We build palletising lines, and our customers want a cardboard slip sheet laid on each pallet without an operator.
We need a gantry slip sheet dispenser: a machine on its own legs that takes sheets from a magazine and lays them on the pallet.

1. Volume and cost: 40 a year. Build cost should stay near EUR 15,000, without the line's controller.
2. Sheets: 800 to 1,000 mm by 1,200 mm, up to 3.6 kg each. The usual one is corrugated, 3 mm thick and 0.6 kg.
3. Stock: at least 200 usual sheets. Heavier sheets go in lower stacks, never over 132 kg. One person refills by hand, in bundles, away from the path of the moving parts.
4. Pallets: 1,000 x 1,200 mm. They cross the machine on a conveyor 1,500 mm wide, with their 1,000 mm side along the machine. The sheet goes down 500 to 900 mm above the floor.
5. Speed: 0.6 m/s along the machine and 0.4 m/s vertically, with a sheet every 40 s.
6. Space: 5.1 m long, including refilling, 2.4 m wide, under a 2.8 m ceiling. At most 600 kg without sheets. It may be anchored to the concrete floor.
7. Supplies: 400 V three-phase, 900 W at most; air at 6 bar through a G1/2 connection.
8. Safety: it stands inside the line's fence. An open door or a pressed stop button must stop all drives, and nothing raised may sink. A full-speed run into either end must do no damage.
9. Surroundings: a dry packing hall with cardboard dust. No routine greasing.
10. Making: we are a sheet-metal and light machining shop. Our powder oven takes pieces up to 3 m, and no piece may need a mould or die of its own.

---

**What the brief asks of the machine**

- The heaviest sheet weighs 3.6 x 9.81 = 35 N. The moving machinery outweighs it many times, so that machinery sets the drives.
- 200 sheets of 3 mm make a 600 mm stack. The head must reach the last sheet and still carry a new one over a full magazine.
- I estimate the carriage at 109 kg, the lifting linkage at 20 kg and the head at 15 kg. With a sheet, 148 kg travels.

**1. Keeping legs away from the refiller**

Two portals stand 2,100 mm apart, and the conveyor crosses between them. The feet leave 2,100 - 130 = 1,970 mm for its 1,500 mm.

The rails run on 1,840 mm past the front portal, and the magazine stands under this overhang. The alternative is to put the front portal beyond the magazine. Its feet would leave 1,810 mm between them, but the magazine with its lock is about 1,750 mm wide, so the refiller would work in a gap between legs.

Crossed straps with turnbuckles brace both sides and the rear. The turnbuckles are tightened to 3 kN at most. The front stays open for the carried sheet.

**2. Rails that fit the weight limit**

Each rail is a 200 x 65 mm channel folded from 4 mm S235, 4,150 mm long, at about 10 kg/m. A rolled 200 mm channel weighs 25 kg/m. Two of those would add about 127 kg and use most or all of the margin under 600 kg.

The wheels run inside, on the lower flange, and the upper flange keeps the carriage captive. A rear wheel carries about 410 N, 36 mm from the web. Spread over 100 mm of flange, that gives 410 x 36 / (100 x 4² / 6) = 55 MPa, against the 235 MPa yield of S235.

**3. Travel by grip**

Two 100 mm polyurethane wheels on one shaft drive the carriage. They carry 635 N, which at a friction of 0.5 grips with about 315 N. A ramp of 0.4 m/s² needs 148 x 0.4 = 59 N, and rolling drag adds about 40 N. A toothed belt would remove slip, but it adds a belt the length of the rails with pulleys and tensioners. A home switch corrects the slip on each trip instead.

Four guide rollers steer between the webs. Two cellular buffers at each end catch a runaway. I estimate 41 mm of squeeze and 1,010 N each, still to be tested.

**4. A long lift under a low ceiling**

A rigid mast guided in the carriage, whose top is at 2,310 mm, would rise to at least 2,910 mm for the 600 mm stack alone. That is through the ceiling.

Four flat belts therefore carry the head, and two scissors keep it from swinging. The stroke is 1,415 mm, with the cup lips between 365 and 1,780 mm above the floor. The scissors have three stages of 620 mm links, which stand at 56 degrees at the bottom. Two stages at that angle would need 930 mm links, longer than the 770 mm carriage box.

The belts wind in pairs on two drums on one shaft. In each pair one belt leaves over the top of the coil and the other from underneath, so all four rise together.

- Needed: head, half the scissors and the sheet, (15 + 10 + 3.6) x 9.81 = 280 N. On a full drum of 68 mm radius that is 19 Nm.
- Available: 44 Nm from the gear motor.
- Held: a 5 Nm brake through 18:1 gives 90 Nm.

**5. One drive bought twice**

Both axes use the same 0.37 kW shaft-mounted gear motor and the same inverter. This serves the cost aim with one spare of each kind. Travel runs at 75 Hz to reach 0.6 m/s. The lift needs slightly over 50 Hz when the drums are nearly empty.

**6. Picking up cardboard**

Four bellows cups stand at ±315 and ±525 mm, inside the smallest sheet. With a 44 mm mouth and 30 kPa of vacuum they hold 4 x 1,520 mm² x 0.03 MPa = 182 N, five times the heaviest sheet. Each has 25 mm of spring stroke. One carries a touch switch, so the head settles by its own weight and is stopped on contact. The head's beams, tray and plates are aluminium to spare the lift.

**7. A magazine that comes to the person**

The deck draws out 800 mm on two ball slides and is locked by a drop pin. With a fixed deck, the whole stack would lie under the head's path; drawn out, about three quarters of it is clear. Posts in slots close on 800 to 1,000 mm sheets, and flared guides lead in bundles that lie 15 mm off.

A full stack weighs 1,300 N. Even with the whole 116 kg magazine added, the slides carry 2,440 N of their 3,000 N.

**8. Cables past the axles**

Power, signals and air run through an energy chain in a tray below and inboard of the far rail. Its bend radius is 75 mm, so the upper run passes 30 mm under the drive shaft and 27 mm under the rear axle's sleeve. At 95 mm it would hit them. One hose and one cable follow the scissor links to the head.

**How the pieces are made**

- Frame, rails, carriage plates, brackets, posts: steel, laser cut and folded. The head's sheet pieces and the carriage's cover are aluminium, made the same way. At 40 a year this needs no dies. Bends stay square where possible, with an inside radius of one sheet thickness up to 4 mm.
- Beams, knees, ribs, ties: hollow section, sawn, with bolt holes drilled in jigs. Tubes stand inside at the through bolts so that the walls do not crush.
- Shafts: C45 bright bar with milled keyways. The rear axle is ground for its bearings.
- Drums and pulleys: turned aluminium. Scissor spacers: turned acetal. Lock blocks: milled acetal. Stack board: routed plywood.
- Finish: powder on sheet and tube pieces, zinc on shafts and small steel pieces. The rails exceed the 3 m oven and are painted wet.
- Bought: gear motors, inverters, wheels, sealed bearings, dry bushes, belts, chains, slides, cups, pneumatics, sensors, safety relay and the fence door's lock.

**Order of assembly and service**

1. Weld the beams and knees; bolt on legs and feet; stand, brace and anchor the portals.
2. Hang the rails under the beams with clamp plates; the rear bolts also hold the rear buffers.
3. Weld the carriage box. Lower the hoist, built up on its shaft, into the slots in the side plates. Fit the drive axle, pulleys, electrics and rear wheels.
4. Roll the carriage in at the open front end of the rails; fit the front buffers and both end members; hang the tray.
5. Bolt scissors and head underneath; clamp the belts and level the head in the slots of its yokes.
6. Fit the connection box and air unit to the far rear leg; lay chains, cables and hoses; fit the cover.
7. Place and anchor the magazine, fit the lock to the fence door, and home both axes.

For service the hoist lifts out upward. A belt's upper clamp is reached from above, so belts are changed in place.

**Check against the brief**

1. Cost: not costed, so the EUR 15,000 are not shown to be kept. Pieces, bought units and labour have to be priced before release. Folded sheet, one drive type and wheels without a belt serve it.
2. Sheets: size met. Holding 3.6 kg is met by calculation; leakage through porous board is to be tested.
3. Stock: met, 668 mm of height for about 220 sheets. Refilling away from moving parts: missed in part. With the deck out, the stack's inner 230 mm still lies under the path of a held sheet, and the carriage's front end can pass above 360 mm of it. The fence door must keep the drives stopped during refilling. Nobody may stand on the drawn-out deck. Before release, full-extension slides must draw it out 800 + 360 = 1,160 mm and bear a 100 kg person who steps on it all the same, 2,440 + 981 = about 3,420 N. Their bending and the pull on the magazine's anchors have to be worked out. The model still has the slides that draw out 800 mm, and it lacks the fence door's lock that point 8 calls for.
4. Pallets: met. The side braces pass 1,086 mm above the floor at the edges of a centred pallet. Taller loads cannot leave the machine.
5. Speeds: met by calculation. A run takes 1,750/600 + 0.6/0.4 = 4.4 s, and a full cycle just under 30 s for the last sheet in the magazine, to be tested.
6. Space: met for the machine itself, 4.57 m long with the deck out, 2.09 m wide over the connection box, 2.51 m high. The longer draw makes it 4.57 + 0.36 = 4.93 m, and the 0.17 m left in front of the deck is too little to stand in. If the refiller's standing room counts in the 5.1 m, they are missed; the buyer has to say so before release. Mass: estimated at 450 to 520 kg, to be weighed.
7. Power: lifting takes 280 x 0.4 = 112 W, travel 60 W and the 24 V supply gives at most 60 W, together 232 W before losses. The 900 W are met unless losses pass 668 W; to be measured. Air connection: met.
8. Stopping and holding: met for the drives and the head once the line's door switches are wired in. The safety relay drops two contactors and both inverters' safe torque off, and the brakes close; the lift's holds 90 Nm against 19. Missed for a held sheet: the vacuum stays on after a stop, but the sheet drops if the air supply fails. The fence door therefore gets a lock that a spring shuts and current opens, with an escape release inside. Valve and vacuum switch keep their 24 V after a stop. On a request to enter, the line's controller halts both axes, shuts the valve, and opens the lock only when the switch reads no vacuum; a sheet still held falls behind the locked door. The valve stays shut while the door is open. Full-speed buffer runs are to be tested.
9. Greasing: met on both driven axes, with sealed bearings and dry bushes. The drawer's ball slides and the lenses of the photoelectric sensors are open to cardboard dust and are to be tested.
10. Making: met for moulds and dies; no piece needs its own. The rails miss the 3 m oven, hence their wet paint. Whether the shop's laser and press brake take 4,150 mm has to be settled before release; if not, the rails must be bought in cut and folded.

Weak spots that stay open: the drive wheels can slip between homings, above all when the brake closes, since 90 Nm at 50 mm is 1,800 N against 315 N of grip. The line's controller must therefore home the carriage after every such stop. The home switch's 3 mm gap opens to an estimated 5.4 mm under the carriage's weight, of 0.81 x 8 = 6.5 mm assured range; to be measured. Nothing separates two sheets that cling together, so that needs a trial with the customer's board. If doubles come up, air nozzles at the stack's edge must be added.

design.py (build123d, millimetres) builds the pieces and their assembly, and ends with product, the parts list, where each made piece names the folder of its shop programs. Part 1 of 5:

FILE: design.py
"""Gantry slip sheet dispenser: a wheeled carriage in two channel rails, a belt-hung vacuum head on scissors, and a magazine."""

from collections import defaultdict
from math import asin, atan2, cos, degrees, hypot, pi, radians, sin, sqrt, tan

from build123d import *


# ---- Stock and holes
FINE, THIN, LIGHT_GAUGE, MEDIUM, THICK, PLATE = 1.5, 2, 2.5, 3, 4, 6  # sheet thicknesses; up to 4, a bend's inside radius is one thickness
PLATE_BEND = 10  # inside radius in 6 mm plate
CLEAR = {4: 4.5, 5: 5.5, 6: 6.6, 8: 9, 10: 11, 12: 13.5}  # ISO 273 medium
PITCH = {4: 0.7, 5: 0.8, 6: 1, 8: 1.25, 10: 1.5, 12: 1.75}
HEX = {6: (10, 4, 5.2), 8: (13, 5.3, 6.8), 10: (16, 6.4, 8.4), 12: (18, 7.5, 10.8)}  # across flats, head, nut
LOCK_FLANGE = {5: (11.8, 1), 6: (13.6, 1.2), 8: (18, 1.2)}  # serrated flanges of locking screws, to ISO 7380-2 and DIN 6921: across, thick
WELD_HOLE, WELD_PILOT, WELD_PLAY = {8: 10.5, 12: 14.8}, {8: 0.9, 12: 1.4}, 0.1  # DIN 929 weld nuts: the hole, and the height of the pilot that centres them in it
LEAD, SHAFT_LEAD = 0.5, 1  # lead-in chamfers
SENSOR_HOLE, SWITCH_HEX, CLIP_PLAY = 12.5, 4, 0.05

# ---- Sheets
SHEET_X, SHEET_Y, SHEET_T = 1000, 1200, 3
SHEET_Z, STACK_Z = 1530, 1060  # top of the held sheet, top of the stack

# ---- Portals
HEIGHT, SPAN, PORTAL_Y = 2500, 2100, 965
TUBE, TUBE_WALL, KNEE_WALL = 80, 3, 2
LEG_W, LEG_FLANGE, LEG_BOLT_IN = 90, 55, 33
BEAM_END, BEAM_BOLT = PORTAL_Y - 10, 18
CRUSH_TUBE, CRUSH_HOLE = (22, 13, LEG_W - 2 * THICK - 0.5), 22.25  # welded through beams and knees; the legs are bolted on their ends
KNEE_TOP, KNEE_END = 640, PORTAL_Y - 16  # where the knee's centre line meets the beam, and its lower cut
KNEE_LENGTH = (KNEE_END - KNEE_TOP) * sqrt(2)
LEG_BOLT_Y = PORTAL_Y - LEG_BOLT_IN
RAIL_TOP = HEIGHT - TUBE
KNEE_BOLT_Z = RAIL_TOP - (LEG_BOLT_Y - KNEE_TOP)
FOOT_W, FOOT_TOE, FOOT_HEEL, FOOT_TAB_W, FOOT_TAB_H = 130, 35, 60, 50, 135
FOOT_BOLTS_Z, LEVELLING, ANCHOR = (55, 100), 15, (47, -17)  # a leg can be raised so far in its foot's slots
STRAP_W, STRAP_TOP, STRAP_RISE, STRAP_SHORT, TURNBUCKLE = 30, 2145, 1410, 500, 380
END_STRAP_TOP, END_STRAP_RISE = 2250, 1550
STRAP_SPACER, FORK_T = 8, 12
SIDE_STRAP = hypot(SPAN, STRAP_RISE) - STRAP_SHORT - TURNBUCKLE
END_STRAP = hypot(2 * LEG_BOLT_Y, END_STRAP_RISE) - STRAP_SHORT - TURNBUCKLE

# ---- Rails
RAIL_L, RAIL_X, RAIL_Y, RAIL_H, RAIL_FLANGE = 4150, 235, 570, 200, 65
RAIL_Z = RAIL_TOP - RAIL_H
RAIL_BOLT_Y, RAIL_PAIR = 535, 104  # bolts in the top flange stand in pairs
CLAMP_L, CLAMP_W, CLAMP_SPACER = 150, 50, (22, 13, TUBE - 0.3)  # faced 0.3 under the measured beam, so that the plates bite it
BUFFER_X, FLAG_X = -1585, 532  # middles of their pairs of bolts
PORT_X, PORT_Z, PORT_D, SLING_X = -1510, 2335, 20, 2235
END_BOLT_IN = 22  # bolt heads at the corners of the end members
HANGER_PITCH = 1025
HANGER_XS = [RAIL_X + HANGER_PITCH * k for k in range(-2, 3)]
HANGER_BOLTS_Z, HANGER_RIB, HANGER_FLANGE, HANGER_Z = (2335, 2385), 28, 38, 2105
TRAY_L, TRAY_Y, TRAY_W, TRAY_Z, TRAY_LIP = 4130, 499, 68, 2045, 65
TRAY_BACK, TRAY_BOLTS_Z, CHAIN_SHELF_Z = RAIL_Z + 8 - TRAY_Z, (2135, 2185), RAIL_Z - 2  # the back wall keeps the chain off the rail's edge
BUFFER_D, BUFFER_H, BUFFER_LOAD = 40, 60, 1010  # two stop the carriage and its rotor from full speed in 41 mm, with so many N each
END_SWITCH_Z, END_SWITCH_OUT, FLAG_Z, TRAY_INLET, RAIL_OUTLET = 2241, 10, 2356, (-1030, 2078), (2200, 2290)
CHAIN_W, CHAIN_INSIDE, CHAIN_H, CHAIN_PITCH, CHAIN_Y, TIP_R = 60, 38, 35, 56, 465, 125
CHAIN_R = 75  # narrow and tight enough to pass 11 beside the drum shaft's end and 30 under both axles
CHAIN_SCREW_Y, CHAIN_SCREW_IN = 23, 25
CHAIN_LANES = POWER_LANE, CONTROL_LANE, STOP_LANE, AIR_LANE = (-13, 10), (-3, 8), (5, 6), (13, 8)  # place in the bundle, diameter
FRAME_LANES = FRONT_LANE, STACK_LANE, REAR_LANE = (-22, 5), (-29, 5), (21, 5)
CHAIN_LOW = TRAY_Z + FINE + CHAIN_H / 2
CHAIN_RUN = CHAIN_LOW + 2 * CHAIN_R  # the upper run lies straight and level from the bend to its arm
CHAIN_FIXED_X, CHAIN_LOOP_X = 2220, -120
TIP_FIXED_X, TIP_LOOP_X, TIP_END_X = -1150, -1745, -1315
SHELF_BOLTS_X = (TIP_END_X - 88, TIP_END_X - 48)

# ---- Carriage, x from its centre
CAR_X, CAR_HALF, CAR_IN, CAR_Z, CAR_TOP = 900, 385, 382, 2100, 2310
CAR_OUT = CAR_IN + PLATE
TRAVEL = (-1630, 410)
COVER, COVER_LIP, COVER_SCREW_X, COVER_SCREW_YS = 800, 15, 366, (-355, 0, 355)
WALL_FLANGE, WINDOW_Z, WINDOW_W, WINDOW_H, WALL_EARTH = 32, 2190, 70, 40, (200, 2245)
WHEEL_D, WHEEL_W, WHEEL_Y, DRIVE_X, IDLE_X = 100, 30, 530, -555, 362
AXLE_Z = RAIL_Z + THICK + WHEEL_D / 2
SHAFT_D, SHAFT_END = 25, WHEEL_Y + WHEEL_W / 2
KEY_W, KEY_H, KEY_DEPTH, KEY_L, HUB_KEYWAY = 8, 7, 4, 36, 15.8  # DIN 6885
UNIT_BOLTS, UNIT_FOOT, UNIT_H = 99, 16, 36  # flange unit FYTB 25
BRACKET_YS, BRACKET_NOSE, BRACKET_BOLT_OUT, BRACKET_BOLTS_Z = (-315, 270), 65, 32, (2165, 2265)
GUIDE_D, GUIDE_H, GUIDE_Z = 40, 14, 2295
GUIDE_Y, GUIDE_XS = RAIL_Y - THICK - 0.5 - GUIDE_D / 2, (-450, 465)
GUIDE_EDGE, GUIDE_TAIL, GUIDE_BOLT_Z, BAR_BOLT_Z = 560, 490, 2268, 2252
GUIDE_SET = 4  # the rollers are set to the rails in slots
FRONT_STRIKER_X, STRIKER_W, STRIKER_Z = -631, 52, 2231  # at both ends, fixed tabs meet the buffers and trip the end switches
BUFFER_REACH = CAR_X + TRAVEL[0] + FRONT_STRIKER_X - BUFFER_H - BUFFER_X
REAR_STRIKER_X = SPAN - BUFFER_REACH - BUFFER_H - CAR_X - TRAVEL[1]
GUIDE_BOLTS_X, GUIDE_BOLTS_Y, GUIDE_FLANGE = (-360, -290), (-250, 250), (-380, -180)
ROLLER_BAR_FLANGE, ROLLER_BAR_WAIST = 760, (42, 150)  # the flange spans the rear wall; from the waist a straight edge braces each striker
HOME_SWITCH = (FLAG_X - CAR_X, 522)
ARM_END, ARM_TOP, ARM_ROOT, ARM_FOOT = 840, 2340, 2250, CHAIN_RUN + CHAIN_H / 2
ARM_BOLTS, ARM_CLAMP, ARM_CLAMP_DROP, ARM_BUNDLE = [(285, 2130), (360, 2130), (360, 2236)], 600, 16, 24
CROSS, CROSS_X, CROSS_Z = 40, 230, 2110  # cross tubes under the cover
TUBE_SPACER, SPACER_HOLE = (16, 9, CROSS - THIN), 16.25  # dropped through one wall of a 40 tube at each M8 bolt
SMALL_SPACER, SMALL_SPACER_HOLE = (12, 7, CROSS - THIN), 12.2  # the same at each M6 bolt
DECK_X, DECK_W, DECK_L, DECK_LIP, DECK_BOLT_Y = 263, 170, 500, 16, 13  # shelves for the electrics
UNIT_Y, UNIT_HOLES = 135, (65, 95)

# ---- Gear motor, the same on both axes: 0.37 kW, 1380 rpm, two helical stages
GEAR_W, GEAR_T, GEAR_NOSE, MOTOR_X, MOTOR_D, MOTOR_END = 150, 70, 58, 105, 124, 400
COUNTER_X, STAGES = 62.5, (4, 4.5)
TORQUE_X, TORQUE_BUSH, TORQUE_EYE, TORQUE_PIN = 135, 10, 20, 12
TRAVEL_GEAR_Y, LIFT_GEAR_Y = BRACKET_YS[0] + THICK + TORQUE_BUSH, 290

# ---- Hoist
DRUM_Z, DRUM_D, DRUM_FLANGE, DRUM_W, DRUM_CHEEK = 2215, 70, 150, 32, 3
DRUM_HUB_D, DRUM_HUB, DRUM_FLAT, SHAFT_SLOT = 46, 20, 25, 40
TAIL_L, TAIL_CLAMP, TAIL_SCREW_X, TAIL_TAP, TAIL_DRILL = 48, (32, 24), 9, 8, 10  # a belt's upper end is screwed down on a flat of the drum's core
BELT_X, BELT_Y, BELT_W, BELT_T = 372, 357, 25, 2.5
COIL_TURNS, MEAN_COIL_D = 5.5, 117  # two belts wind over each other: 5.5 turns as drawn, 2.2 at the bottom, 6.1 at the top
PULLEY_D, PULLEY_FLANGE, PULLEY_Z, PULLEY_BORE = 50, 64, 2190, 24
PULLEY_SEAT, PULLEY_SEAT_L = 27.98, 8  # 28 N7, a press fit for 6001 bearings
PULLEY_X = BELT_X - (PULLEY_D + BELT_T) / 2
STUD_D, STUD_FLATS, STUD_COLLAR_D, STUD_COLLAR = 11.99, 17, 16, CAR_IN - BELT_Y - DRUM_W / 2  # 12 g6, a slip fit in the bearings
CLIP_GROOVE, CLIP_T = 10, 1.2  # DIN 6799
DRUM_SHAFT_END = CAR_OUT + UNIT_H
LIFT = (-1165, 250)
KEEPER_GAP, KEEPER_ANGLE = 1, radians(45)  # a bolted tube stands so far off the flanges of each pulley, and two off each drum's
SLACK_SWITCH, SLACK_SCREWS = (325, 2130), 20  # its roller leans on a belt below the pulley
PAD_D, PAD_H, TOP_SWITCH_OUT = 30, 40, 20  # the switch stays 9 clear when the stalled hoist squeezes the pads

# ---- Scissors
LINK, LINK_W, LINK_Y, LINK_STAGES, PIVOT_X = 620, 30, 220, 3, -305
TRACK_L, TRACK_H, TRACK_Y, TRACK_FLANGE, TRACK_BOLT_Y = 700, 80, 254, 36, 276
PIN_D, SPIGOT_D, SPIGOT_L, SPIGOT_THREAD, BUSH_D, BUSH_FLANGE = 16, 10, 21, 17.5, 18, 1
ROLLER_SPIGOT, ROLLER_THREAD, BOTTOM_SWITCH_Y = 25, 15.5, 272  # a roller's whole width sits on the plain part of its spigot
ROLLER_D, END_PLAY, TIE, TIE_WALL = 30, 0.4, 20, 1.5
LINK_CLIP_X, CLIP_REACH, CLIP_RISE = 200, 16, 5  # P-clips: along the link, and their loop beside and above the screw's foot
OUTER_Y = LINK_Y + PLATE + BUSH_FLANGE + END_PLAY
END_AXLE_Y = TRACK_Y - 2

# ---- Head
BAR, BAR_L, BAR_Z = 40, 1140, 1620
BAR_TOP = BAR_Z + BAR
PAN_Y, PAN_LIP = 435, 35
YOKE_W, YOKE_LIP, YOKE_TAB, BELT_BOLTS, BELT_BOLT_Z = 76, 22, 66, 26, 38
BELT_SET = 8  # each belt is set in slots until the head hangs level
CUP_X, CUP_Y, CUP_D, CUP_H, CUP_BOLTS = 315, 525, 52, 32, 50
HOLDER_D, HOLDER_Z, HOLDER_TOP, PLUNGER_COLLAR, CUP_STROKE = 16, 1640, 1690, 14, 25
NIPPLE_D, NIPPLE_PITCH, NIPPLE_L = 13.157, 1.337, 9  # G1/4
SPRING_Z, SPRING_D, SPRING_WIRE = SHEET_Z + CUP_H + 15, 16, 1.2  # 63 long as fitted, 85 free
FEELER_YS, FEELER_Z, FEELER_END = (-CUP_Y, -410), 1570, -640  # it stays 15 above the load when the cups are pushed right in
TOUCH_Z, TOUCH_GAP, TOUCH_OUT = HOLDER_TOP + 8, 1, 20  # the touch switch loses a plunger's collar after 8 of its stroke
AIR_UNITS = {"Valve": (-110, -60), "Ejector": (0, -60), "Filter": (110, -60), "Manifold": (110, 110), "Vacuum switch": (0, 110), "Sensor splitter": (-110, 110)}
AIR_SCREWS = 50
UPPER_PIVOT_Z, LOWER_PIVOT_Z = CROSS_Z - TRACK_H / 2, BAR_TOP + TRACK_H / 2
LINK_RISE = (UPPER_PIVOT_Z - LOWER_PIVOT_Z) / LINK_STAGES
LINK_ANGLE = degrees(asin(LINK_RISE / LINK))
ROLLER_X, ROLLER_NEAR, ROLLER_FAR = (PIVOT_X + sqrt(LINK**2 - (LINK_RISE - lift / LINK_STAGES) ** 2) for lift in (0, *LIFT))

# ---- Magazine, x from its centre
MAG_X, MAG_L, MAG_W, MAG_Z, MAG_LIP = -700, 1380, 1640, 380, 28
STAND_XS, STAND_W, STAND_H, STAND_TIES = (-740, 660), 70, 40, (-330, 330)
RIB, RIB_XS, RIB_L, RUNNER, RUNNER_Y = 30, (-505, 0, 505), MAG_W - 16, 40, 520  # the frame under the deck
SLIDE_L, SLIDE_H, SLIDE_T, SLIDE_SCREWS, KEY_HOLE, DRAWER_OUT = 1200, 36, 25, (-560, -200, 200, 560), 18, 800  # the deck draws out for refilling
SLIDE_SLOT = 3  # a slide's first screw locates it; the others stand in slots, which take up the scatter of its holes
STAND_YS = [s * RUNNER_Y - RUNNER / 2 - SLIDE_T - STAND_W / 2 for s in (-1, 1)]
RUNNER_Z = MAG_Z - LIGHT_GAUGE - RIB - RUNNER / 2
STAND_TOP = MAG_Z - MAG_LIP - 8  # the deck's lips pass over the stand
SLIDE_Z = STAND_TOP - STAND_H / 2
BOARD_L, BOARD_T, BOARD_SCREWS, BOARD_SINK = 990, 12, [(-300, -470), (300, 570)], 13.5  # short enough for the posts to close on sheets of 800
DECK_SLOT, DECK_SLOT_IN = 220, 98  # the posts' slots, and their middle inside the bolts as set for sheets of 1000
POST, POST_H, POST_X, POST_Y, POST_FOOT = 190, 620, 600, 745, 58
POST_BOLT, POST_BOLT_OUT, POST_SLOT, POST_SLOT_Z = 130, 40, 90, 450
LINER_W, LINER_D, LINER_H, BLADE_W, BLADE_H = 128, 125, 540, 40, 430
BLADE_Z = BOARD_T + 1  # the blades pass over the board when the posts are set for sheets of 800
STACK_PLAY, CORNER_R = 2, 12
FLARE, FLARE_ANGLE = 30, 30  # the lips on liners and blades lead in sheets that are 15 off
SLOT_NUT, SLOT_NUT_NOSE = (22, 16, 8), (8.6, 2)
LOCK_Y, LOCK_D, LOCK_LIFT, LOCK_Z, LOCK_TOP = -890, 16, 35, 495, 690
BLOCK, BLOCK_H, BLOCK_SCREWS, BLOCK_BORE, WIDE_WASHER = 70, 36, 46, 16.25, (18, 6.4, 1.6)
TONGUE_W, TONGUE_Z = 90, 331
LOCK_BOLTS = [(x, y) for x in (-25, 25) for y in (-780, -680)]
PHOTOCELL, SENSOR_ROOM, PHOTOCELL_WINDOW = (STAND_TIES[1], 200), 25, 30

# ---- Connection box and air unit on the far rear leg
BOX_W, BOX_H, BOX_D, BOX_WALL, BOX_Z, BOX_SCREWS, BOX_PORT = 300, 400, 120, 1.5, 1270, 340, 40
MAINS_RAIL, SIGNAL_RAIL = -85, 90  # 400 V below, 24 V above
AIR_Z, AIR_SCREWS_Z, AIR_INLET = 890, 50, (20.955, 1.814, 14)  # G1/2
PORT_UP, LEG_BUNDLE, LEG_CLAMPS_Z = 0, 45, (1600, 1935)  # the port level with the box's middle; the bundle inside the leg's web
LEG_EARTH, BOX_EARTH, LID_EARTH, EARTH_STUD, LUG_T, LUG_END = (12, 230), (-100, -170), (-70, -165), 14, 0.8, (22, 3.2)
ENTRY = {POWER_LANE: (-12, 0), CONTROL_LANE: (-1, 0), STOP_LANE: (5, 11), REAR_LANE: (6, -12), FRONT_LANE: (-6, -12), STACK_LANE: (-7, 12), (LEG_EARTH[0], 4): (LEG_EARTH[0], 0)}
GLAND_HOLE = 16

X, Y, Z = Vector(1, 0, 0), Vector(0, 1, 0), Vector(0, 0, 1)
UP = (Align.CENTER, Align.CENTER, Align.MIN)
BOTH = (-1, 1)


# ---- Features that many pieces share
def at_x(x):
    return Plane.YZ.offset(x)


def at_y(y):
    return Plane.XZ.offset(-y)


def at_z(z):
    return Plane.XY.offset(z)


def block(xs, ys, zs, mode=Mode.ADD):
    """A box between two values on each axis."""
    with Locations(tuple(sum(v) / 2 for v in (xs, ys, zs))):
        Box(*(abs(b - a) for a, b in (xs, ys, zs)), mode=mode)


def boss(d, z0, z1, at=(0, 0), mode=Mode.ADD):
    """An upright cylinder."""
    with Locations((*at, z0)):
        Cylinder(d / 2, z1 - z0, align=UP, mode=mode)


def bore(d, z0, z1, at=(0, 0)):
    boss(d, z0, z1, at, Mode.SUBTRACT)


def hexagon(flats, z0, z1, mode=Mode.ADD):
    with BuildSketch(at_z(z0)) as section:
        RegularPolygon(flats / 2, 6, major_radius=False)
    extrude(section.sketch, z1 - z0, mode=mode)


def pierce(plane, d, points, reach, slot=0, turn=0):
    """Holes, or slots of that length between centres, that reach so far to both sides of the plane."""
    with BuildSketch(plane) as cut:
        with Locations(*points):
            SlotCenterToCenter(slot, d, rotation=turn) if slot else Circle(d / 2)
    extrude(cut.sketch, reach, both=True, mode=Mode.SUBTRACT)


def turned(profile, mode=Mode.ADD):
    """A profile of (radius, z) revolved about Z."""
    with BuildSketch(Plane.XZ) as section:
        Polygon(*profile, align=None)
    revolve(section.sketch, Axis.Z, mode=mode)


def fold(at, out, up, width, height, t, radius=0):
    """A square bend and its flange. at: the middle of the edge, on the outer face; the flange's outside lies one outer radius further out."""
    inner = radius or t
    outer = inner + t
    with BuildSketch(Plane(at, x_dir=out, z_dir=out.cross(up))) as section:
        with Locations((0, outer)):
            Circle(outer)
            Circle(inner, mode=Mode.SUBTRACT)
        Rectangle(outer, outer, align=Align.MIN, mode=Mode.INTERSECT)
        with Locations((inner, outer)):
            Rectangle(t, height - outer, align=Align.MIN)
    extrude(section.sketch, width / 2, both=True)


def flare(at, out, up, width, t):
    """A lead-in: a bend of FLARE_ANGLE and its lip, given as for a fold."""
    with BuildSketch(Plane(at, x_dir=out, z_dir=out.cross(up))) as section:
        with Locations((0, 2 * t)):
            Circle(2 * t)
            Circle(t, mode=Mode.SUBTRACT)
        Polygon((0, 2 * t), (0, -t), (3 * t * tan(radians(FLARE_ANGLE)), -t), align=None, mode=Mode.INTERSECT)
        with Locations(Pos(0, 2 * t) * Rot(0, 0, FLARE_ANGLE) * Pos(0, -2 * t)):
            Rectangle(FLARE, t, align=Align.MIN)
    extrude(section.sketch, width / 2, both=True)


def channel(width, flange, t):
    """A folded U, its back on the X axis and its flanges toward +Y."""
    with BuildSketch() as section:
        RectangleRounded(width, 2 * flange, 2 * t, align=(Align.CENTER, Align.MIN))
        with Locations((0, t)):
            RectangleRounded(width - 2 * t, 2 * flange, t, align=(Align.CENTER, Align.MIN), mode=Mode.SUBTRACT)
        Rectangle(width, flange, align=(Align.CENTER, Align.MIN), mode=Mode.INTERSECT)
    return section.sketch


def hollow(width, height, wall):
    """A hollow section to EN 10219."""
    with BuildSketch() as section:
        RectangleRounded(width, height, 2 * wall)
        RectangleRounded(width - 2 * wall, height - 2 * wall, wall, mode=Mode.SUBTRACT)
    return section.sketch


def outline(points, rounded=(), radius=0):
    """A flat outline; the corners listed by number are rounded."""
    with BuildSketch() as shape:
        Polygon(*points, align=None)
        if rounded:
            fillet([shape.vertices().sort_by_distance((*points[k], 0))[0] for k in rounded], radius)
    return shape.sketch if shape.face().normal_at().Z > 0 else Sketch([-shape.face()])


def keyway(z0, z1):
    """The keyway of a hub on a 25 shaft, toward +X."""
    block((0, HUB_KEYWAY), (-KEY_W / 2, KEY_W / 2), (z0, z1), Mode.SUBTRACT)


def radial_tap(d, z, radius, way=X):
    with Locations(Plane((0, 0, z), z_dir=way)):
        Cylinder(d / 2, radius + 1, align=UP, mode=Mode.SUBTRACT)


# ---- Portals
def leg_channel(top):
    """A leg up to that height, the outside of its web on y = 0, notched and pierced for its foot."""
    extrude(at_z(THICK) * channel(LEG_W, LEG_FLANGE, THICK), top - THICK)
    block((-FOOT_TAB_W / 2 - 2, FOOT_TAB_W / 2 + 2), (0, THICK), (0, 3 * THICK), Mode.SUBTRACT)
    pierce(at_y(0), CLEAR[10], [(0, z) for z in FOOT_BOLTS_Z], THICK)


def make_leg(supply=False):
    with BuildPart() as leg:
        leg_channel(HEIGHT)
        pierce(at_y(0), WELD_HOLE[12], [(0, STRAP_TOP), (0, STRAP_TOP - STRAP_RISE)], THICK)
        heights = [HEIGHT - TUBE / 2 + s * BEAM_BOLT for s in BOTH] + [KNEE_BOLT_Z]
        pierce(at_x(0), CLEAR[12], [(LEG_BOLT_IN, z) for z in heights], LEG_W)
        pierce(at_x(0), WELD_HOLE[12], [(LEG_BOLT_IN, END_STRAP_TOP), (LEG_BOLT_IN, END_STRAP_TOP - END_STRAP_RISE)], LEG_W)
        if supply:  # holes for the connection box, the air unit, the earth stud and the cable clamps
            pierce(at_y(0), CLEAR[6], [(0, z + s * pitch / 2) for z, pitch in ((BOX_Z, BOX_SCREWS), (AIR_Z, AIR_SCREWS_Z)) for s in BOTH], THICK)
            pierce(at_y(0), CLEAR[6], [(LEG_EARTH[0], BOX_Z + LEG_EARTH[1])] + [(0, z) for z in LEG_CLAMPS_Z], THICK)
            pierce(at_y(0), BOX_PORT, [(0, BOX_Z + PORT_UP)], THICK)
    return leg.part


def make_supply_leg():
    return make_leg(supply=True)


def make_foot():
    gap, root = FOOT_TAB_W / 2 + THICK, THICK + 2
    with BuildPart() as foot:
        with BuildSketch():
            with Locations((0, (FOOT_HEEL - FOOT_TOE) / 2)):
                RectangleRounded(FOOT_W, FOOT_HEEL + FOOT_TOE, 8)
            with Locations((0, root)):
                Rectangle(2 * gap, 2 * FOOT_TOE, align=(Align.CENTER, Align.MAX), mode=Mode.SUBTRACT)
                Rectangle(FOOT_TAB_W, root - THICK, align=(Align.CENTER, Align.MAX))
            with Locations(*[(s * ANCHOR[0], ANCHOR[1]) for s in BOTH]):  # M10 floor anchors
                Circle(CLEAR[10] / 2, mode=Mode.SUBTRACT)
        extrude(amount=THICK)
        fold((0, THICK, 0), -Y, Z, FOOT_TAB_W, FOOT_TAB_H, THICK)
        pierce(at_y(0), CLEAR[10], [(0, z + LEVELLING / 2) for z in FOOT_BOLTS_Z], THICK, slot=LEVELLING, turn=90)
    return foot.part


def make_top_beam():
    with BuildPart() as beam:
        extrude(at_y(0) * hollow(TUBE, TUBE, TUBE_WALL), BEAM_END, both=True)
        pierce(at_x(0), CRUSH_HOLE, [(s * LEG_BOLT_Y, k * BEAM_BOLT) for s in BOTH for k in BOTH], TUBE)
    return beam.part


KNEE_HOLE = (LEG_BOLT_Y - KNEE_TOP) * sqrt(2)


def make_knee():
    half = TUBE / 2 + 1
    with BuildPart() as knee:
        extrude(at_x(-TUBE) * hollow(TUBE, TUBE, KNEE_WALL), KNEE_LENGTH + 2 * TUBE)
        mitres = outline([(-half, -half), (KNEE_LENGTH + half, -half), (KNEE_LENGTH - half, half), (half, half)])
        extrude(at_y(0) * mitres, TUBE, both=True, mode=Mode.INTERSECT)
        pierce(at_y(0), CRUSH_HOLE, [(KNEE_HOLE, 0)], TUBE)
    return knee.part


def make_crush_tube():
    return make_sleeve(*CRUSH_TUBE)


def make_strap(length):
    with BuildPart() as strap:
        with BuildSketch():
            with Locations((length / 2, 0)):
                SlotCenterToCenter(length + 10, STRAP_W)
            with Locations((0, 0), (length, 0)):
                Circle(CLEAR[12] / 2, mode=Mode.SUBTRACT)
        extrude(amount=THICK)
    return strap.part


def make_short_strap():
    return make_strap(STRAP_SHORT)


def make_side_strap():
    return make_strap(SIDE_STRAP)


def make_end_strap():
    return make_strap(END_STRAP)


def make_turnbuckle():
    """Along Z, with a fork at each end."""
    with BuildPart() as buckle:
        boss(12, 70, TURNBUCKLE - 70)
        hexagon(24, TURNBUCKLE / 2 - 45, TURNBUCKLE / 2 + 45)
        for eye, way in ((0, 1), (TURNBUCKLE, -1)):
            hexagon(19, *sorted((eye + way * 95, eye + way * 106)))
            block((-14, 14), (-FORK_T / 2, FORK_T / 2), (eye - way * 16, eye + way * 95))
            block((-20, 20), (-THICK / 2, THICK / 2), (eye - way * 20, eye + way * 24), Mode.SUBTRACT)
        pierce(at_y(0), CLEAR[12], [(0, 0), (0, TURNBUCKLE)], FORK_T)
    return buckle.part


# ---- Rails
def make_rail(side):
    """The outside of the web on y = 0, the underside on z = 0; side -1 is the near rail."""
    with BuildPart() as rail:
        extrude(Plane((0, 0, RAIL_H / 2), x_dir=side * -Z, z_dir=-X) * channel(RAIL_H, RAIL_FLANGE, THICK), RAIL_L / 2, both=True)
        for x, size in ((0, 12), (SPAN, 12), (BUFFER_X, 12), (FLAG_X, 8)):
            pierce(at_z(RAIL_H), CLEAR[size], [(x - RAIL_X + s * RAIL_PAIR / 2, side * (RAIL_BOLT_Y - RAIL_Y)) for s in BOTH], THICK)
        pierce(at_y(0), CLEAR[8], [(x - RAIL_X, z - RAIL_Z) for x in HANGER_XS for z in HANGER_BOLTS_Z], THICK)
        pierce(at_z(RAIL_H), CLEAR[12], [(SLING_X - RAIL_X, side * (RAIL_BOLT_Y - RAIL_Y))], THICK)
        pierce(at_y(0), PORT_D, [(PORT_X - RAIL_X, PORT_Z - RAIL_Z)], THICK)
        if side > 0:  # for the rear end switch's lead
            pierce(at_y(0), GLAND_HOLE, [(RAIL_OUTLET[0] - RAIL_X, RAIL_OUTLET[1] - RAIL_Z)], THICK)
    return rail.part


def make_near_rail():
    return make_rail(-1)


def make_far_rail():
    return make_rail(1)


def make_clamp_plate():
    with BuildPart() as plate:
        with BuildSketch():
            RectangleRounded(CLAMP_L, CLAMP_W, 6)
            with GridLocations(RAIL_PAIR, 0, 2, 1):
                Circle(CLEAR[12] / 2, mode=Mode.SUBTRACT)
        extrude(amount=PLATE)
    return plate.part


def make_clamp_spacer():
    return make_sleeve(*CLAMP_SPACER)


END_BOLTS = [(s * RAIL_BOLT_Y, z) for s in BOTH for z in (END_BOLT_IN, RAIL_H - END_BOLT_IN)]


def make_end_member():
    """The outside of the web on x = 0. Its flanges lie flush between the rails, its end tabs inside their webs."""
    t, between, inside, ear = THIN, RAIL_Y - RAIL_FLANGE - 1, RAIL_Y - THICK, 9
    with BuildPart() as member:
        block((0, t), (-between, between), (2 * t, RAIL_H - 2 * t))
        block((0, t), (2 * t - inside, inside - 2 * t), (ear, RAIL_H - ear))
        for s in BOTH:
            fold((0, 0, RAIL_H / 2 + s * (RAIL_H / 2 - 2 * t)), s * Z, X, 2 * between, RAIL_FLANGE, t)
            fold((0, s * (inside - 2 * t), RAIL_H / 2), s * Y, X, RAIL_H - 2 * ear, 45, t)
        pierce(at_y(0), CLEAR[8], [(HANGER_XS[0] - RAIL_X + RAIL_L / 2, z - RAIL_Z) for z in HANGER_BOLTS_Z], RAIL_Y)
        pierce(at_x(0), CLEAR[8], END_BOLTS, t)
    return member.part


def make_hanger(mirrored=False):
    """A rib on the outside of a web, which reaches under the rail to the chain tray. Origin: the web's lower edge, under its bolts."""
    t, inward, low, rib = MEDIUM, TRAY_Y - RAIL_Y, HANGER_Z - RAIL_Z, -HANGER_FLANGE / 2 - 2
    with BuildPart() as hanger:
        edge = [(2 * t, RAIL_H - 4), (2 * t, -8), (inward + 2 * t, -8), (inward + 2 * t, low), (inward + HANGER_RIB, low), (HANGER_RIB, -65), (HANGER_RIB, RAIL_H - 4)]
        extrude(at_x(rib) * outline(edge, (4, 5, 6), 8), t)
        fold((rib, 2 * t, RAIL_H / 2 + 20), -Y, X, RAIL_H - 48, HANGER_FLANGE, t)
        fold((rib, inward + 2 * t, (low - 8) / 2), -Y, X, -low - 8, HANGER_FLANGE, t)
        pierce(at_y(0), CLEAR[8], [(0, z - RAIL_Z) for z in HANGER_BOLTS_Z], t)
        pierce(at_y(inward), CLEAR[6], [(0, z - RAIL_Z) for z in TRAY_BOLTS_Z], t)
        if mirrored:
            mirror(about=Plane.YZ, mode=Mode.REPLACE)
    return hanger.part


def make_end_hanger():
    return make_hanger(mirrored=True)


def make_tray(bay):
    """The chain tray between two hangers; its lengths meet in a step, so that each has a stud in the hanger there. The studs' heads lie flush,
    and the back wall guides both runs of the chain. Origin: under the middle hanger."""
    t, lap, level = FINE, 20, sum(TRAY_BOLTS_Z) / 2 - TRAY_Z
    with BuildPart() as tray:
        block((-TRAY_L / 2, TRAY_L / 2), (2 * t - TRAY_W, -2 * t), (0, t))
        fold((0, -2 * t, 0), Y, Z, TRAY_L, TRAY_BACK, t)
        fold((0, 2 * t - TRAY_W, 0), -Y, Z, TRAY_L, TRAY_LIP, t)
        pierce(at_y(0), 6, [(x - RAIL_X, z - TRAY_Z) for x in HANGER_XS for z in TRAY_BOLTS_Z], t)
        pierce(at_y(0), CLEAR[6], [(x - RAIL_X, TRAY_BOLTS_Z[1] - TRAY_Z) for x in SHELF_BOLTS_X], t)
        pierce(at_z(0), CLEAR[6], [(x - CHAIN_SCREW_IN - RAIL_X, CHAIN_Y - TRAY_Y + s * CHAIN_SCREW_Y) for x in (CHAIN_FIXED_X, TIP_FIXED_X) for s in BOTH], t)
        pierce(at_y(0), GLAND_HOLE, [(TRAY_INLET[0] - RAIL_X, TRAY_INLET[1] - TRAY_Z)], t)
        for side, hanger in zip(BOTH, HANGER_XS[bay:]):
            if hanger in HANGER_XS[1:-1]:
                for reach, heights in ((lap, (0, level)), (-lap, (level, TRAY_BACK))):
                    block((hanger - RAIL_X + reach - side * LEAD, side * TRAY_L), (-TRAY_W, 0), heights, Mode.SUBTRACT)
            else:  # passes under an end member
                block((side * (RAIL_L / 2 - RAIL_FLANGE - 3), side * TRAY_L), (-TRAY_W, 0), (CHAIN_SHELF_Z - TRAY_Z, TRAY_BACK), Mode.SUBTRACT)
    return tray.part


def make_front_tray():
    return make_tray(0)


def make_middle_tray():
    return make_tray(1)


def make_rear_tray():
    return make_tray(3)


def make_chain_shelf():
    """Carries the upper end of the chain at the tip. Origin: under the chain's end, on the tray's back wall."""
    t, length = FINE, 100
    with BuildPart() as shelf:
        block((-length, 0), (CHAIN_Y - CHAIN_W / 2 - TRAY_Y + FINE - 2, -2 * t), (-t, 0))
        fold((-length / 2, -2 * t, 0), Y, -Z, length, 50, t)
        pierce(at_y(0), CLEAR[6], [(x - TIP_END_X, TRAY_BOLTS_Z[1] - CHAIN_SHELF_Z) for x in SHELF_BOLTS_X], t)
        pierce(at_z(0), CLEAR[6], [(-CHAIN_SCREW_IN, CHAIN_Y - TRAY_Y + FINE + s * CHAIN_SCREW_Y) for s in BOTH], t)
    return shelf.part


def make_buffer_bracket(hand):
    """A gusset under the top flange. Origin: between its bolts; the buffer faces +X."""
    t, web, low, tail = THICK, hand * 25, END_SWITCH_Z - 14 - RAIL_TOP + THICK, -RAIL_PAIR / 2 - 22
    nose, seat = BUFFER_REACH - 2 * t, hand * (WHEEL_Y - RAIL_BOLT_Y)
    with BuildPart() as bracket:
        edge = [(tail, -2 * t), (tail, -30), (nose - 30, low), (nose, low), (nose, -2 * t)]
        extrude(at_y(web - hand * t / 2) * outline(edge, (1, 2), 10), t / 2, both=True)
        fold((0, web, -2 * t), Z, -hand * Y, -2 * tail, 52, t)
        fold((nose, web, low + 45), X, -hand * Y, 90, 52, t)
        pierce(at_z(0), CLEAR[12], [(s * RAIL_PAIR / 2, 0) for s in BOTH], t)
        pierce(at_x(BUFFER_REACH), CLEAR[8], [(seat, AXLE_Z - RAIL_TOP + t)], t)
        pierce(at_x(BUFFER_REACH), SENSOR_HOLE, [(seat, END_SWITCH_Z - RAIL_TOP + t)], t)
    return bracket.part


def make_left_buffer_bracket():
    return make_buffer_bracket(1)


def make_right_buffer_bracket():
    return make_buffer_bracket(-1)


def make_home_flag():
    """A channel under the top flange, which the home switch sees from below. Origin: between its bolts."""
    height = RAIL_TOP - THICK - FLAG_Z
    with BuildPart() as flag:
        extrude(Plane((0, 22, -height / 2), x_dir=-Z, z_dir=-X) * channel(height, 48, THIN), RAIL_PAIR / 2 + 18, both=True)
        pierce(at_z(0), CLEAR[8], [(s * RAIL_PAIR / 2, 0) for s in BOTH], THIN)
    return flag.part


def chain_path(fixed, loop, radius, end):
    """Corners (x, z) of a chain's centre line: along the tray, round the loop, and back."""
    top = CHAIN_LOW + 2 * radius
    return [(fixed, CHAIN_LOW), (loop, CHAIN_LOW), (loop, top), (end, top)]


TIP_RUN = CHAIN_SHELF_Z + CHAIN_H / 2
TIP_PATH = chain_path(TIP_FIXED_X, TIP_LOOP_X, TIP_R, TIP_LOOP_X + 170) + [(TIP_LOOP_X + 295, TIP_RUN), (TIP_END_X, TIP_RUN)]
BEND_END = CHAIN_LOOP_X + 320
LOWER_PATH = [(CHAIN_FIXED_X, CHAIN_LOW), (BEND_END + TRAVEL[1] / 2 + 10, CHAIN_LOW)]
BEND_PATH = chain_path(BEND_END, CHAIN_LOOP_X, CHAIN_R, BEND_END)
UPPER_PATH = [(BEND_END - TRAVEL[0] / 2 + 10, CHAIN_RUN), (CAR_X + ARM_END, CHAIN_RUN)]


def band(path, width):
    with BuildSketch() as shape:
        add(path)
        trace(line_width=width)
    return shape.sketch


def make_chain(corners, bolted_ends, radius=CHAIN_R, lanes=CHAIN_LANES):
    """A closed energy chain with a seam at each link; the ends listed have bolt holes and a strain relief that grips each cable."""
    with BuildLine() as line:
        FilletPolyline(*corners, radius=radius - 1) if len(corners) > 2 else Line(*corners)
    path = line.wire()
    count = int(path.length / CHAIN_PITCH)
    joints = [Pos(path @ (k / count)) * Rot(0, 0, degrees(atan2((path % (k / count)).Y, (path % (k / count)).X))) for k in range(1, count)]
    with BuildPart() as chain:
        with BuildSketch(Plane.XZ):
            add(band(path, CHAIN_H))
            with Locations(*[joint * Pos(0, s * CHAIN_H / 2) for joint in joints for s in BOTH]):
                Rectangle(3, 3, mode=Mode.SUBTRACT)
        extrude(amount=CHAIN_W / 2, both=True)
        extrude(Plane.XZ * band(path, CHAIN_H - 8), CHAIN_INSIDE / 2, both=True, mode=Mode.SUBTRACT)
        for x, z in (corners[k] for k in bolted_ends):
            pierce(at_z(z), CLEAR[6], [(x - CHAIN_SCREW_IN, s * CHAIN_SCREW_Y) for s in BOTH], CHAIN_H / 2 + 1)
            block((x - 10, x), (-CHAIN_INSIDE / 2, CHAIN_INSIDE / 2), (z + 4 - CHAIN_H / 2, z + CHAIN_H / 2 - 4))
            for lane, d in lanes:
                pierce(at_x(x), d, [(lane, z)], 10)
    return chain.part


# ---- Carriage; z is the height above the floor
def keeper(x, z, flange, angle):
    """Where a belt keeper stands beside a pulley or a drum."""
    reach = (flange + SMALL_SPACER[0]) / 2 + KEEPER_GAP
    return x + reach * cos(angle), z + reach * sin(angle)


KEEPERS = [keeper(s * PULLEY_X, PULLEY_Z, PULLEY_FLANGE, pi / 2 - s * KEEPER_ANGLE) for s in BOTH] + [keeper(0, DRUM_Z, DRUM_FLANGE, KEEPER_ANGLE + k * pi) for k in (0, 1)]


def make_side_plate():
    with BuildPart() as plate:
        with BuildSketch(Plane.XZ):
            with Locations((0, (CAR_Z + CAR_TOP) / 2)):
                Rectangle(2 * CAR_HALF, CAR_TOP - CAR_Z)
            with Locations(*[(s * 190, 2235) for s in BOTH]):  # service windows
                RectangleRounded(150, 90, 25, mode=Mode.SUBTRACT)
            with Locations((0, CAR_TOP)):  # the hoist lifts out with its shaft; the bearing's housing bridges the slot
                SlotCenterToCenter(2 * (CAR_TOP - DRUM_Z), SHAFT_SLOT, rotation=90, mode=Mode.SUBTRACT)
        extrude(amount=PLATE / 2, both=True)
        pierce(at_y(0), CLEAR[10], [(s * UNIT_BOLTS / 2, DRUM_Z) for s in BOTH], PLATE)
        pierce(at_y(0), SPIGOT_D + 0.2, [(s * PULLEY_X, PULLEY_Z) for s in BOTH], PLATE)
        pierce(at_y(0), SHAFT_D + 0.3, [(IDLE_X, AXLE_Z)], PLATE)
        pierce(at_y(0), CLEAR[8], [(x, GUIDE_BOLT_Z) for x in GUIDE_BOLTS_X] + ARM_BOLTS, PLATE)
        pierce(at_y(0), CLEAR[6], KEEPERS, PLATE)
        pierce(at_y(0), CLEAR[5], [(i * SLACK_SWITCH[0], SLACK_SWITCH[1] + k * SLACK_SCREWS / 2) for i in BOTH for k in BOTH], PLATE)
    return plate.part


CLINCH_HOLE = 8.7
BRACKET_BOLTS = [(y + BRACKET_BOLT_OUT, z) for y in BRACKET_YS for z in BRACKET_BOLTS_Z]


def make_wall(bolts, earth=None):
    """The outside on x = 0, the flange for the cover toward +X."""
    t = MEDIUM
    with BuildPart() as wall:
        block((0, t), (-CAR_IN, CAR_IN), (CAR_Z, CAR_TOP - 2 * t))
        fold((0, 0, CAR_TOP - 2 * t), Z, X, 2 * CAR_IN, WALL_FLANGE, t)
        pierce(at_z(CAR_TOP), CLINCH_HOLE, [(CAR_HALF - COVER_SCREW_X, y) for y in COVER_SCREW_YS], t)
        pierce(at_x(0), WINDOW_H, [(0, WINDOW_Z)], t, slot=WINDOW_W - WINDOW_H)
        pierce(at_x(0), CLEAR[8], bolts, t)
        if earth:
            pierce(at_x(0), CLEAR[6], [earth], t)
    return wall.part


def make_front_wall():
    return make_wall(BRACKET_BOLTS, WALL_EARTH)


def make_rear_wall():
    return make_wall([(y, BAR_BOLT_Z) for y in GUIDE_BOLTS_Y])


def make_grommet():
    with BuildPart() as grommet:
        for z0, z1, rim in ((-4, 0, 12), (0, MEDIUM, 0), (MEDIUM, MEDIUM + 3, 3)):
            with BuildSketch(at_z(z0)):
                SlotCenterToCenter(WINDOW_W - WINDOW_H, WINDOW_H + rim)
            extrude(amount=z1 - z0)
        pierce(at_z(0), WINDOW_H - 10, [(0, 0)], 10, slot=WINDOW_W - WINDOW_H)
    return grommet.part


def make_cross_tube():
    with BuildPart() as tube:
        extrude(at_y(0) * hollow(CROSS, CROSS, THIN), CAR_IN, both=True)
        for y, size, spacer in ((TRACK_BOLT_Y, 8, SPACER_HOLE), (DECK_BOLT_Y, 6, SMALL_SPACER_HOLE)):
            pierce(at_z(0), CLEAR[size], [(0, s * y) for s in BOTH], CROSS)
            pierce(at_z(CROSS / 2), spacer, [(0, s * y) for s in BOTH], THIN)
    return tube.part


def make_tube_spacer():
    return make_sleeve(*TUBE_SPACER)


def make_small_spacer():
    return make_sleeve(*SMALL_SPACER)


def make_torque_lug():
    """Stands on the rear cross tube and holds the hoist's gear case. Origin: its eye."""
    x, z = CROSS_X - TORQUE_X, CROSS_Z + CROSS - DRUM_Z
    with BuildPart() as lug:
        edge = [(-20, 20), (-20, -25), (x - CROSS / 2 + 4, z), (x + CROSS / 2 - 4, z), (x + CROSS / 2 - 4, z + 30), (25, 20)]
        extrude(Plane.XZ * outline(edge, (0, 1, 4, 5), 12), PLATE / 2, both=True)
        pierce(at_y(0), TORQUE_EYE, [(0, 0)], PLATE)
    return lug.part


def make_torque_bush():
    """Its flange, from z = 0, lies between the gear case and a plate; its neck fills the plate's eye."""
    with BuildPart() as bush:
        boss(28, 0, TORQUE_BUSH)
        boss(TORQUE_EYE, 0, TORQUE_BUSH + PLATE)
        bore(TORQUE_PIN, 0, TORQUE_BUSH + PLATE)
    return bush.part


TORQUE_SHOULDER, TORQUE_THREAD = TORQUE_BUSH + PLATE, 16


def make_shoulder_screw():
    """ISO 7379; its head bears on z = 0."""
    with BuildPart() as screw:
        boss(18, 0, 9)
        boss(TORQUE_PIN, -TORQUE_SHOULDER, 0)
        boss(10, -TORQUE_SHOULDER - TORQUE_THREAD, 0)
        hexagon(6, 4, 9, Mode.SUBTRACT)
    return screw.part


def make_cover():
    t, flat = THIN, COVER - 4 * THIN
    with BuildPart() as cover:
        block((-flat / 2, flat / 2), (-flat / 2, flat / 2), (0, t))
        for way in (X, -X, Y, -Y):
            fold(way * (flat / 2) + Z * t, way, -Z, flat - 2, COVER_LIP, t)
        pierce(at_z(0), CLEAR[6], [(s * COVER_SCREW_X, y) for s in BOTH for y in COVER_SCREW_YS], t)
    return cover.part


def make_bearing_bracket():
    """Origin: the drive shaft, on the near face. Its flange lies on the front wall."""
    t, wall = THICK, -CAR_HALF - DRIVE_X
    low, high = BRACKET_BOLTS_Z[0] - 25 - AXLE_Z, BRACKET_BOLTS_Z[1] + 25 - AXLE_Z
    with BuildPart() as bracket:
        with BuildSketch(at_y(t / 2)):
            Circle(BRACKET_NOSE)
            add(outline([(-25, 0), (-25, -TORQUE_X - 22), (30, -TORQUE_X - 22), (wall - 30, low), (wall - 2 * t, low), (wall - 2 * t, high), (0, high)], (1, 2), 20))
        extrude(amount=t / 2, both=True)
        fold((wall - 2 * t, 0, (low + high) / 2), X, Y, high - low, BRACKET_BOLT_OUT + 18, t)
        pierce(at_y(0), 36, [(0, 0)], t)
        pierce(at_y(0), CLEAR[10], [(s * UNIT_BOLTS / 2, 0) for s in BOTH], t)
        pierce(at_y(0), TORQUE_EYE, [(0, -TORQUE_X)], t)
        pierce(at_x(wall), CLEAR[8], [(BRACKET_BOLT_OUT, z - AXLE_Z) for z in BRACKET_BOLTS_Z], t)
    return bracket.part


def make_roller_bracket(side):
    """Reaches from a side plate into the rail, with a guide roller. Its nose passes over the drive shaft, and is folded down before the
    wheel to meet a front buffer. Origin: its top, on the side plate."""
    t, reach, (front, rear) = THICK, GUIDE_EDGE - CAR_OUT, GUIDE_FLANGE
    nose, clear, root = FRONT_STRIKER_X + 2 * t, WHEEL_Y - WHEEL_W / 2 - WHEEL_HUB - 6 - CAR_OUT, reach - STRIKER_W - 60
    before, behind = DRIVE_X - WHEEL_D / 2 - 2, GUIDE_XS[0] - 30
    with BuildPart() as bracket:
        edge = [(nose, root), (DRIVE_X + 35, 2 * t), (rear, 2 * t), (rear, 40), (GUIDE_XS[0] + 100, reach), (behind, reach), (behind, clear), (before, clear), (before, reach), (nose, reach)]
        extrude(at_z(-t) * outline([(x, side * y) for x, y in edge], (1, 3, 4, 5, 6, 7), 12), t)
        fold(((front + rear) / 2, side * 2 * t, 0), -side * Y, -Z, rear - front, GUIDE_Z - GUIDE_BOLT_Z + 16, t)
        fold((nose, side * (root + reach) / 2, 0), -X, -Z, reach - root, GUIDE_Z - STRIKER_Z, t)
        block((FRONT_STRIKER_X, nose), (0, side * (reach - STRIKER_W)), (STRIKER_Z - GUIDE_Z, AXLE_Z - 8 - GUIDE_Z), Mode.SUBTRACT)  # clears both chains
        pierce(at_y(0), CLEAR[8], [(x, GUIDE_BOLT_Z - GUIDE_Z) for x in GUIDE_BOLTS_X], t)
        pierce(at_z(0), SPIGOT_D + 0.2, [(GUIDE_XS[0], side * (GUIDE_Y - CAR_OUT))], t, slot=GUIDE_SET, turn=90)
        pierce(at_z(0), SENSOR_HOLE, [(HOME_SWITCH[0], side * (HOME_SWITCH[1] - CAR_OUT))], t)
    return bracket.part


def make_near_roller_bracket():
    return make_roller_bracket(-1)


def make_far_roller_bracket():
    return make_roller_bracket(1)


def make_roller_bar():
    """Carries both rear guide rollers; a tab at each end meets a rear buffer. Origin: its top, on the rear wall."""
    t, tail, nose = THICK, GUIDE_TAIL - CAR_HALF, REAR_STRIKER_X - CAR_HALF - 2 * THICK
    half = [(2 * t, CAR_OUT), (tail - 50, CAR_OUT + 70), (tail - 50, GUIDE_EDGE), (nose, GUIDE_EDGE), (nose, GUIDE_EDGE - STRIKER_W), ROLLER_BAR_WAIST]
    with BuildPart() as bar:
        extrude(at_z(-t) * outline(half + [(x, -y) for x, y in reversed(half)], (2, 9), 8), t)
        fold((2 * t, 0, 0), -X, -Z, ROLLER_BAR_FLANGE, GUIDE_Z - BAR_BOLT_Z + 16, t)
        for s in BOTH:
            fold((nose, s * (GUIDE_EDGE - STRIKER_W / 2), 0), X, -Z, STRIKER_W, GUIDE_Z - STRIKER_Z, t)
        pierce(at_x(0), CLEAR[8], [(y, BAR_BOLT_Z - GUIDE_Z) for y in GUIDE_BOLTS_Y], t)
        pierce(at_z(0), SPIGOT_D + 0.2, [(GUIDE_XS[1] - CAR_HALF, s * GUIDE_Y) for s in BOTH], t, slot=GUIDE_SET, turn=90)
    return bar.part

def make_chain_arm():
    """Tows the energy chain. Origin: on the far side plate, at the carriage's centre."""
    t, root, low, foot, width = THICK, ARM_BOLTS[0][0] - 22, ARM_BOLTS[0][1] - 22, ARM_FOOT + 2 * THICK, 90
    edge = [(root, low), (560, low), (ARM_END - width - 20, foot), (ARM_END, foot), (ARM_END, ARM_TOP), (ARM_END - 140, ARM_TOP), (480, ARM_ROOT), (root + 70, ARM_ROOT), (root, low + 52)]
    with BuildPart() as arm:
        extrude(at_y(t) * outline(edge, (0, 1, 2, 4, 5, 6, 7, 8), 12), t)
        fold((ARM_END - width / 2, 0, foot), -Z, Y, width, CHAIN_Y + CHAIN_W / 2 - CAR_OUT, t)
        pierce(at_y(0), CLEAR[8], ARM_BOLTS, t)
        pierce(at_y(0), 28, [(PULLEY_X, PULLEY_Z)], t)  # sockets reach the nuts of the pulley and its keeper
        pierce(at_y(0), 18, KEEPERS[1:2], t)
        pierce(at_y(0), CLEAR[6], [(ARM_CLAMP, CHAIN_RUN - ARM_CLAMP_DROP)], t)
        pierce(at_z(ARM_FOOT), CLEAR[6], [(ARM_END - CHAIN_SCREW_IN, CHAIN_Y - CAR_OUT + s * CHAIN_SCREW_Y) for s in BOTH], t)
    return arm.part


def make_shelf():
    """Is bolted on a cross tube, and carries the electrics."""
    with BuildPart() as shelf:
        extrude(at_y(0) * channel(DECK_W, DECK_LIP, THIN), DECK_L / 2, both=True)
        pierce(at_z(0), CLEAR[6], [(CROSS_X - DECK_X, s * DECK_BOLT_Y) for s in BOTH], THIN)
        pierce(at_z(0), CLEAR[5], [(i * UNIT_HOLES[0], s * UNIT_Y + k * UNIT_HOLES[1]) for i in BOTH for k in BOTH for s in BOTH], THIN)
        pierce(at_z(0), CLEAR[6], [(0, 0)], THIN)  # for the earth stud
    return shelf.part


# ---- Shafts and wheels, all along Z
DRIVE_KEYS = (-WHEEL_Y + 8, TRAVEL_GEAR_Y + GEAR_T / 2, WHEEL_Y - 8)
DRUM_KEYS = (-BELT_Y + 8, LIFT_GEAR_Y - GEAR_T / 2, BELT_Y - 8)
AXLE_END, AXLE_TAP, AXLE_DRILL = SHAFT_END - 1.5, 22, 26  # short, so that the end screws clamp whatever the welded box measures


def make_shaft(end, keys):
    """Bright bar 25 h9, a slip fit in the H7 hubs, with closed keyways toward +X."""
    with BuildPart() as shaft:
        Cylinder(SHAFT_D / 2, 2 * end)
        chamfer(shaft.edges().filter_by(GeomType.CIRCLE), SHAFT_LEAD)
        pierce(at_x(SHAFT_D / 2), KEY_W, [(0, z) for z in keys], KEY_DEPTH, slot=KEY_L - KEY_W, turn=90)
    return shaft.part


def make_drive_shaft():
    return make_shaft(SHAFT_END, DRIVE_KEYS)


def make_drum_shaft():
    return make_shaft(DRUM_SHAFT_END, DRUM_KEYS)


def make_rear_axle():
    """Ground to 25 h6, a sliding fit in the standing inner rings of the 6005 bearings."""
    core = (8 - PITCH[8]) / 2
    with BuildPart() as axle:
        Cylinder(SHAFT_D / 2, 2 * AXLE_END)
        chamfer(axle.edges().filter_by(GeomType.CIRCLE), SHAFT_LEAD)
        for s in BOTH:  # tapped M8
            hole = [(0, 0), (4, 0), (4, AXLE_TAP), (core, AXLE_TAP), (core, AXLE_DRILL), (0, AXLE_DRILL + 2)]
            turned([(r, s * (AXLE_END - depth)) for r, depth in hole], Mode.SUBTRACT)
    return axle.part


def make_key():
    with BuildPart() as key:
        with BuildSketch(at_x(SHAFT_D / 2 - KEY_DEPTH)):
            SlotOverall(KEY_L, KEY_W, rotation=90)
        extrude(amount=KEY_H)
    return key.part


def make_sleeve(outer, inner, length):
    with BuildPart() as sleeve:
        boss(outer, 0, length)
        bore(inner, 0, length)
    return sleeve.part


AXLE_SLEEVE = (30, 26, WHEEL_Y - WHEEL_W / 2 - CAR_OUT)
WHEEL_RING = (30, 26, WHEEL_W - 24)
WHEEL_HUB_D, WHEEL_HUB = 44, 14
WHEEL_SEAT = 46.98  # 47 N7, a press fit for 6005 bearings


def make_axle_sleeve():
    return make_sleeve(*AXLE_SLEEVE)


def make_distance_ring():
    return make_sleeve(*WHEEL_RING)


def tread():
    r, w = WHEEL_D / 2, WHEEL_W / 2
    turned([(0, -w), (28, -w), (30, 4 - w), (38, 4 - w), (40, -w), (r - 2, -w), (r, 2 - w), (r, w - 2), (r - 2, w), (40, w), (38, w - 4), (30, w - 4), (28, w), (0, w)])


def make_drive_wheel():
    with BuildPart() as wheel:
        tread()
        boss(WHEEL_HUB_D, -WHEEL_W / 2 - WHEEL_HUB, 0)
        bore(SHAFT_D, -WHEEL_W / 2 - WHEEL_HUB, WHEEL_W / 2)
        keyway(-WHEEL_W / 2 - WHEEL_HUB, WHEEL_W / 2)
        radial_tap(6, -(WHEEL_W + WHEEL_HUB) / 2, WHEEL_HUB_D / 2, -X)
    return wheel.part


def make_idle_wheel():
    with BuildPart() as wheel:
        tread()
        bore(42, -WHEEL_W / 2, WHEEL_W / 2)
        for s in BOTH:
            pierce(at_z(s * WHEEL_W / 2), WHEEL_SEAT, [(0, 0)], 12)
            lead_in(WHEEL_SEAT, s * WHEEL_W / 2, s)
    return wheel.part


def make_unit_housing():
    with BuildPart() as housing:
        with BuildSketch():
            add(outline([(-56, -14), (-14, -32), (14, -32), (56, -14), (56, 14), (14, 32), (-14, 32), (-56, 14)]))
            SlotCenterToCenter(UNIT_BOLTS, 31)
            Circle(35)
        extrude(amount=UNIT_FOOT)
        turned([(0, 0), (35, 0), (35, UNIT_FOOT), (31, 27), (0, 27)])
        pierce(at_z(0), 11.5, [(s * UNIT_BOLTS / 2, 0) for s in BOTH], UNIT_FOOT)
        bore(34.1, 0, UNIT_H)
        bore(44.1, 8.9, 23.1)
    return housing.part


def make_unit_insert():
    with BuildPart() as insert:
        boss(34, 2, UNIT_H)
        boss(44, 9, 23)
        bore(SHAFT_D, 0, UNIT_H)
        radial_tap(6, UNIT_H - 4.5, 17, -X)
    return insert.part


def make_guide_stud():
    """Bears on z = 0, its thread toward +Z."""
    with BuildPart() as stud:
        turned([(0, -GUIDE_H - 5), (10, -GUIDE_H - 5), (10, -GUIDE_H - 2.1), (7, -GUIDE_H - 2.1), (7, -1.9), (10, -1.9), (10, 0), (5, 0), (5, 18), (0, 18)])
    return stud.part


def make_guide_roller():
    with BuildPart() as roller:
        boss(GUIDE_D, -GUIDE_H - 2, -2)
        chamfer(roller.edges().filter_by(GeomType.CIRCLE), 1)
        bore(14.1, -GUIDE_H - 2, -2)
    return roller.part


# ---- Gear motor: the hollow shaft on Z, the motor toward +Z on the +X side
MOTOR = (MOTOR_X, 0)
WHEEL_2, WHEEL_1 = COUNTER_X * STAGES[0] / (1 + STAGES[0]), (MOTOR_X - COUNTER_X) * STAGES[1] / (1 + STAGES[1])
PINION_2, PINION_1 = COUNTER_X - WHEEL_2 - 0.5, MOTOR_X - COUNTER_X - WHEEL_1 - 0.5
STATOR_END, BRAKE_LEAD, BRAKE_END, FAN_END = 280, 305, 325, 350
OUTPUT_COLLAR = 14


def gear_outline(inset):
    w, nose = GEAR_W / 2 - inset, inset - GEAR_NOSE
    with BuildSketch() as shape:
        add(outline([(nose, -w), (50, -w), (MOTOR_X, inset - 62), (MOTOR_X, 62 - inset), (50, w), (nose, w)], (0, 5), 10))
        with Locations(MOTOR):
            Circle(62 - inset)
    return shape.sketch


def make_gear_case():
    with BuildPart() as case:
        extrude(gear_outline(0), GEAR_T)
        extrude(at_z(10) * gear_outline(6), GEAR_T - 20, mode=Mode.SUBTRACT)
        boss(24, 0, 26, (TORQUE_X, 0))
        bore(10, 0, 22, (TORQUE_X, 0))
        bore(40.1, 0, GEAR_T)
        bore(12.1, 3, GEAR_T - 3, (COUNTER_X, 0))
        bore(20, GEAR_T - 10, GEAR_T, MOTOR)
    return case.part


def make_gear_output():
    with BuildPart() as output:
        boss(40, 0, GEAR_T + OUTPUT_COLLAR)
        boss(2 * WHEEL_2, 10.1, 32)
        boss(48, 32, GEAR_T - 10.1)
        bore(SHAFT_D, 0, GEAR_T + OUTPUT_COLLAR)
        keyway(0, GEAR_T + OUTPUT_COLLAR)
        radial_tap(6, GEAR_T + OUTPUT_COLLAR / 2, 20, -X)
    return output.part


def make_countershaft():
    with BuildPart() as shaft:
        boss(12, 3.1, GEAR_T - 3.1)
        boss(2 * PINION_2, 10.1, 40)
        boss(2 * WHEEL_1, 40, 56)
    return shaft.part


def make_stator():
    """The finned frame with its winding, end shields and terminal box; on the motor's own axis."""
    with BuildPart() as stator:
        boss(MOTOR_D - 16, GEAR_T, STATOR_END)
        boss(MOTOR_D, GEAR_T, GEAR_T + 22)
        with BuildSketch(at_z(GEAR_T + 30)):
            with PolarLocations(MOTOR_D / 2 - 5, 24):
                Rectangle(10, 3)
        extrude(amount=STATOR_END - GEAR_T - 50)
        block((-42, 42), (-104, -50), (140, 240))
        bore(90, GEAR_T + 16, 120)
        bore(90, 230, STATOR_END - 16)
        bore(62, 120, 230)
        bore(17.1, GEAR_T, STATOR_END)
    return stator.part
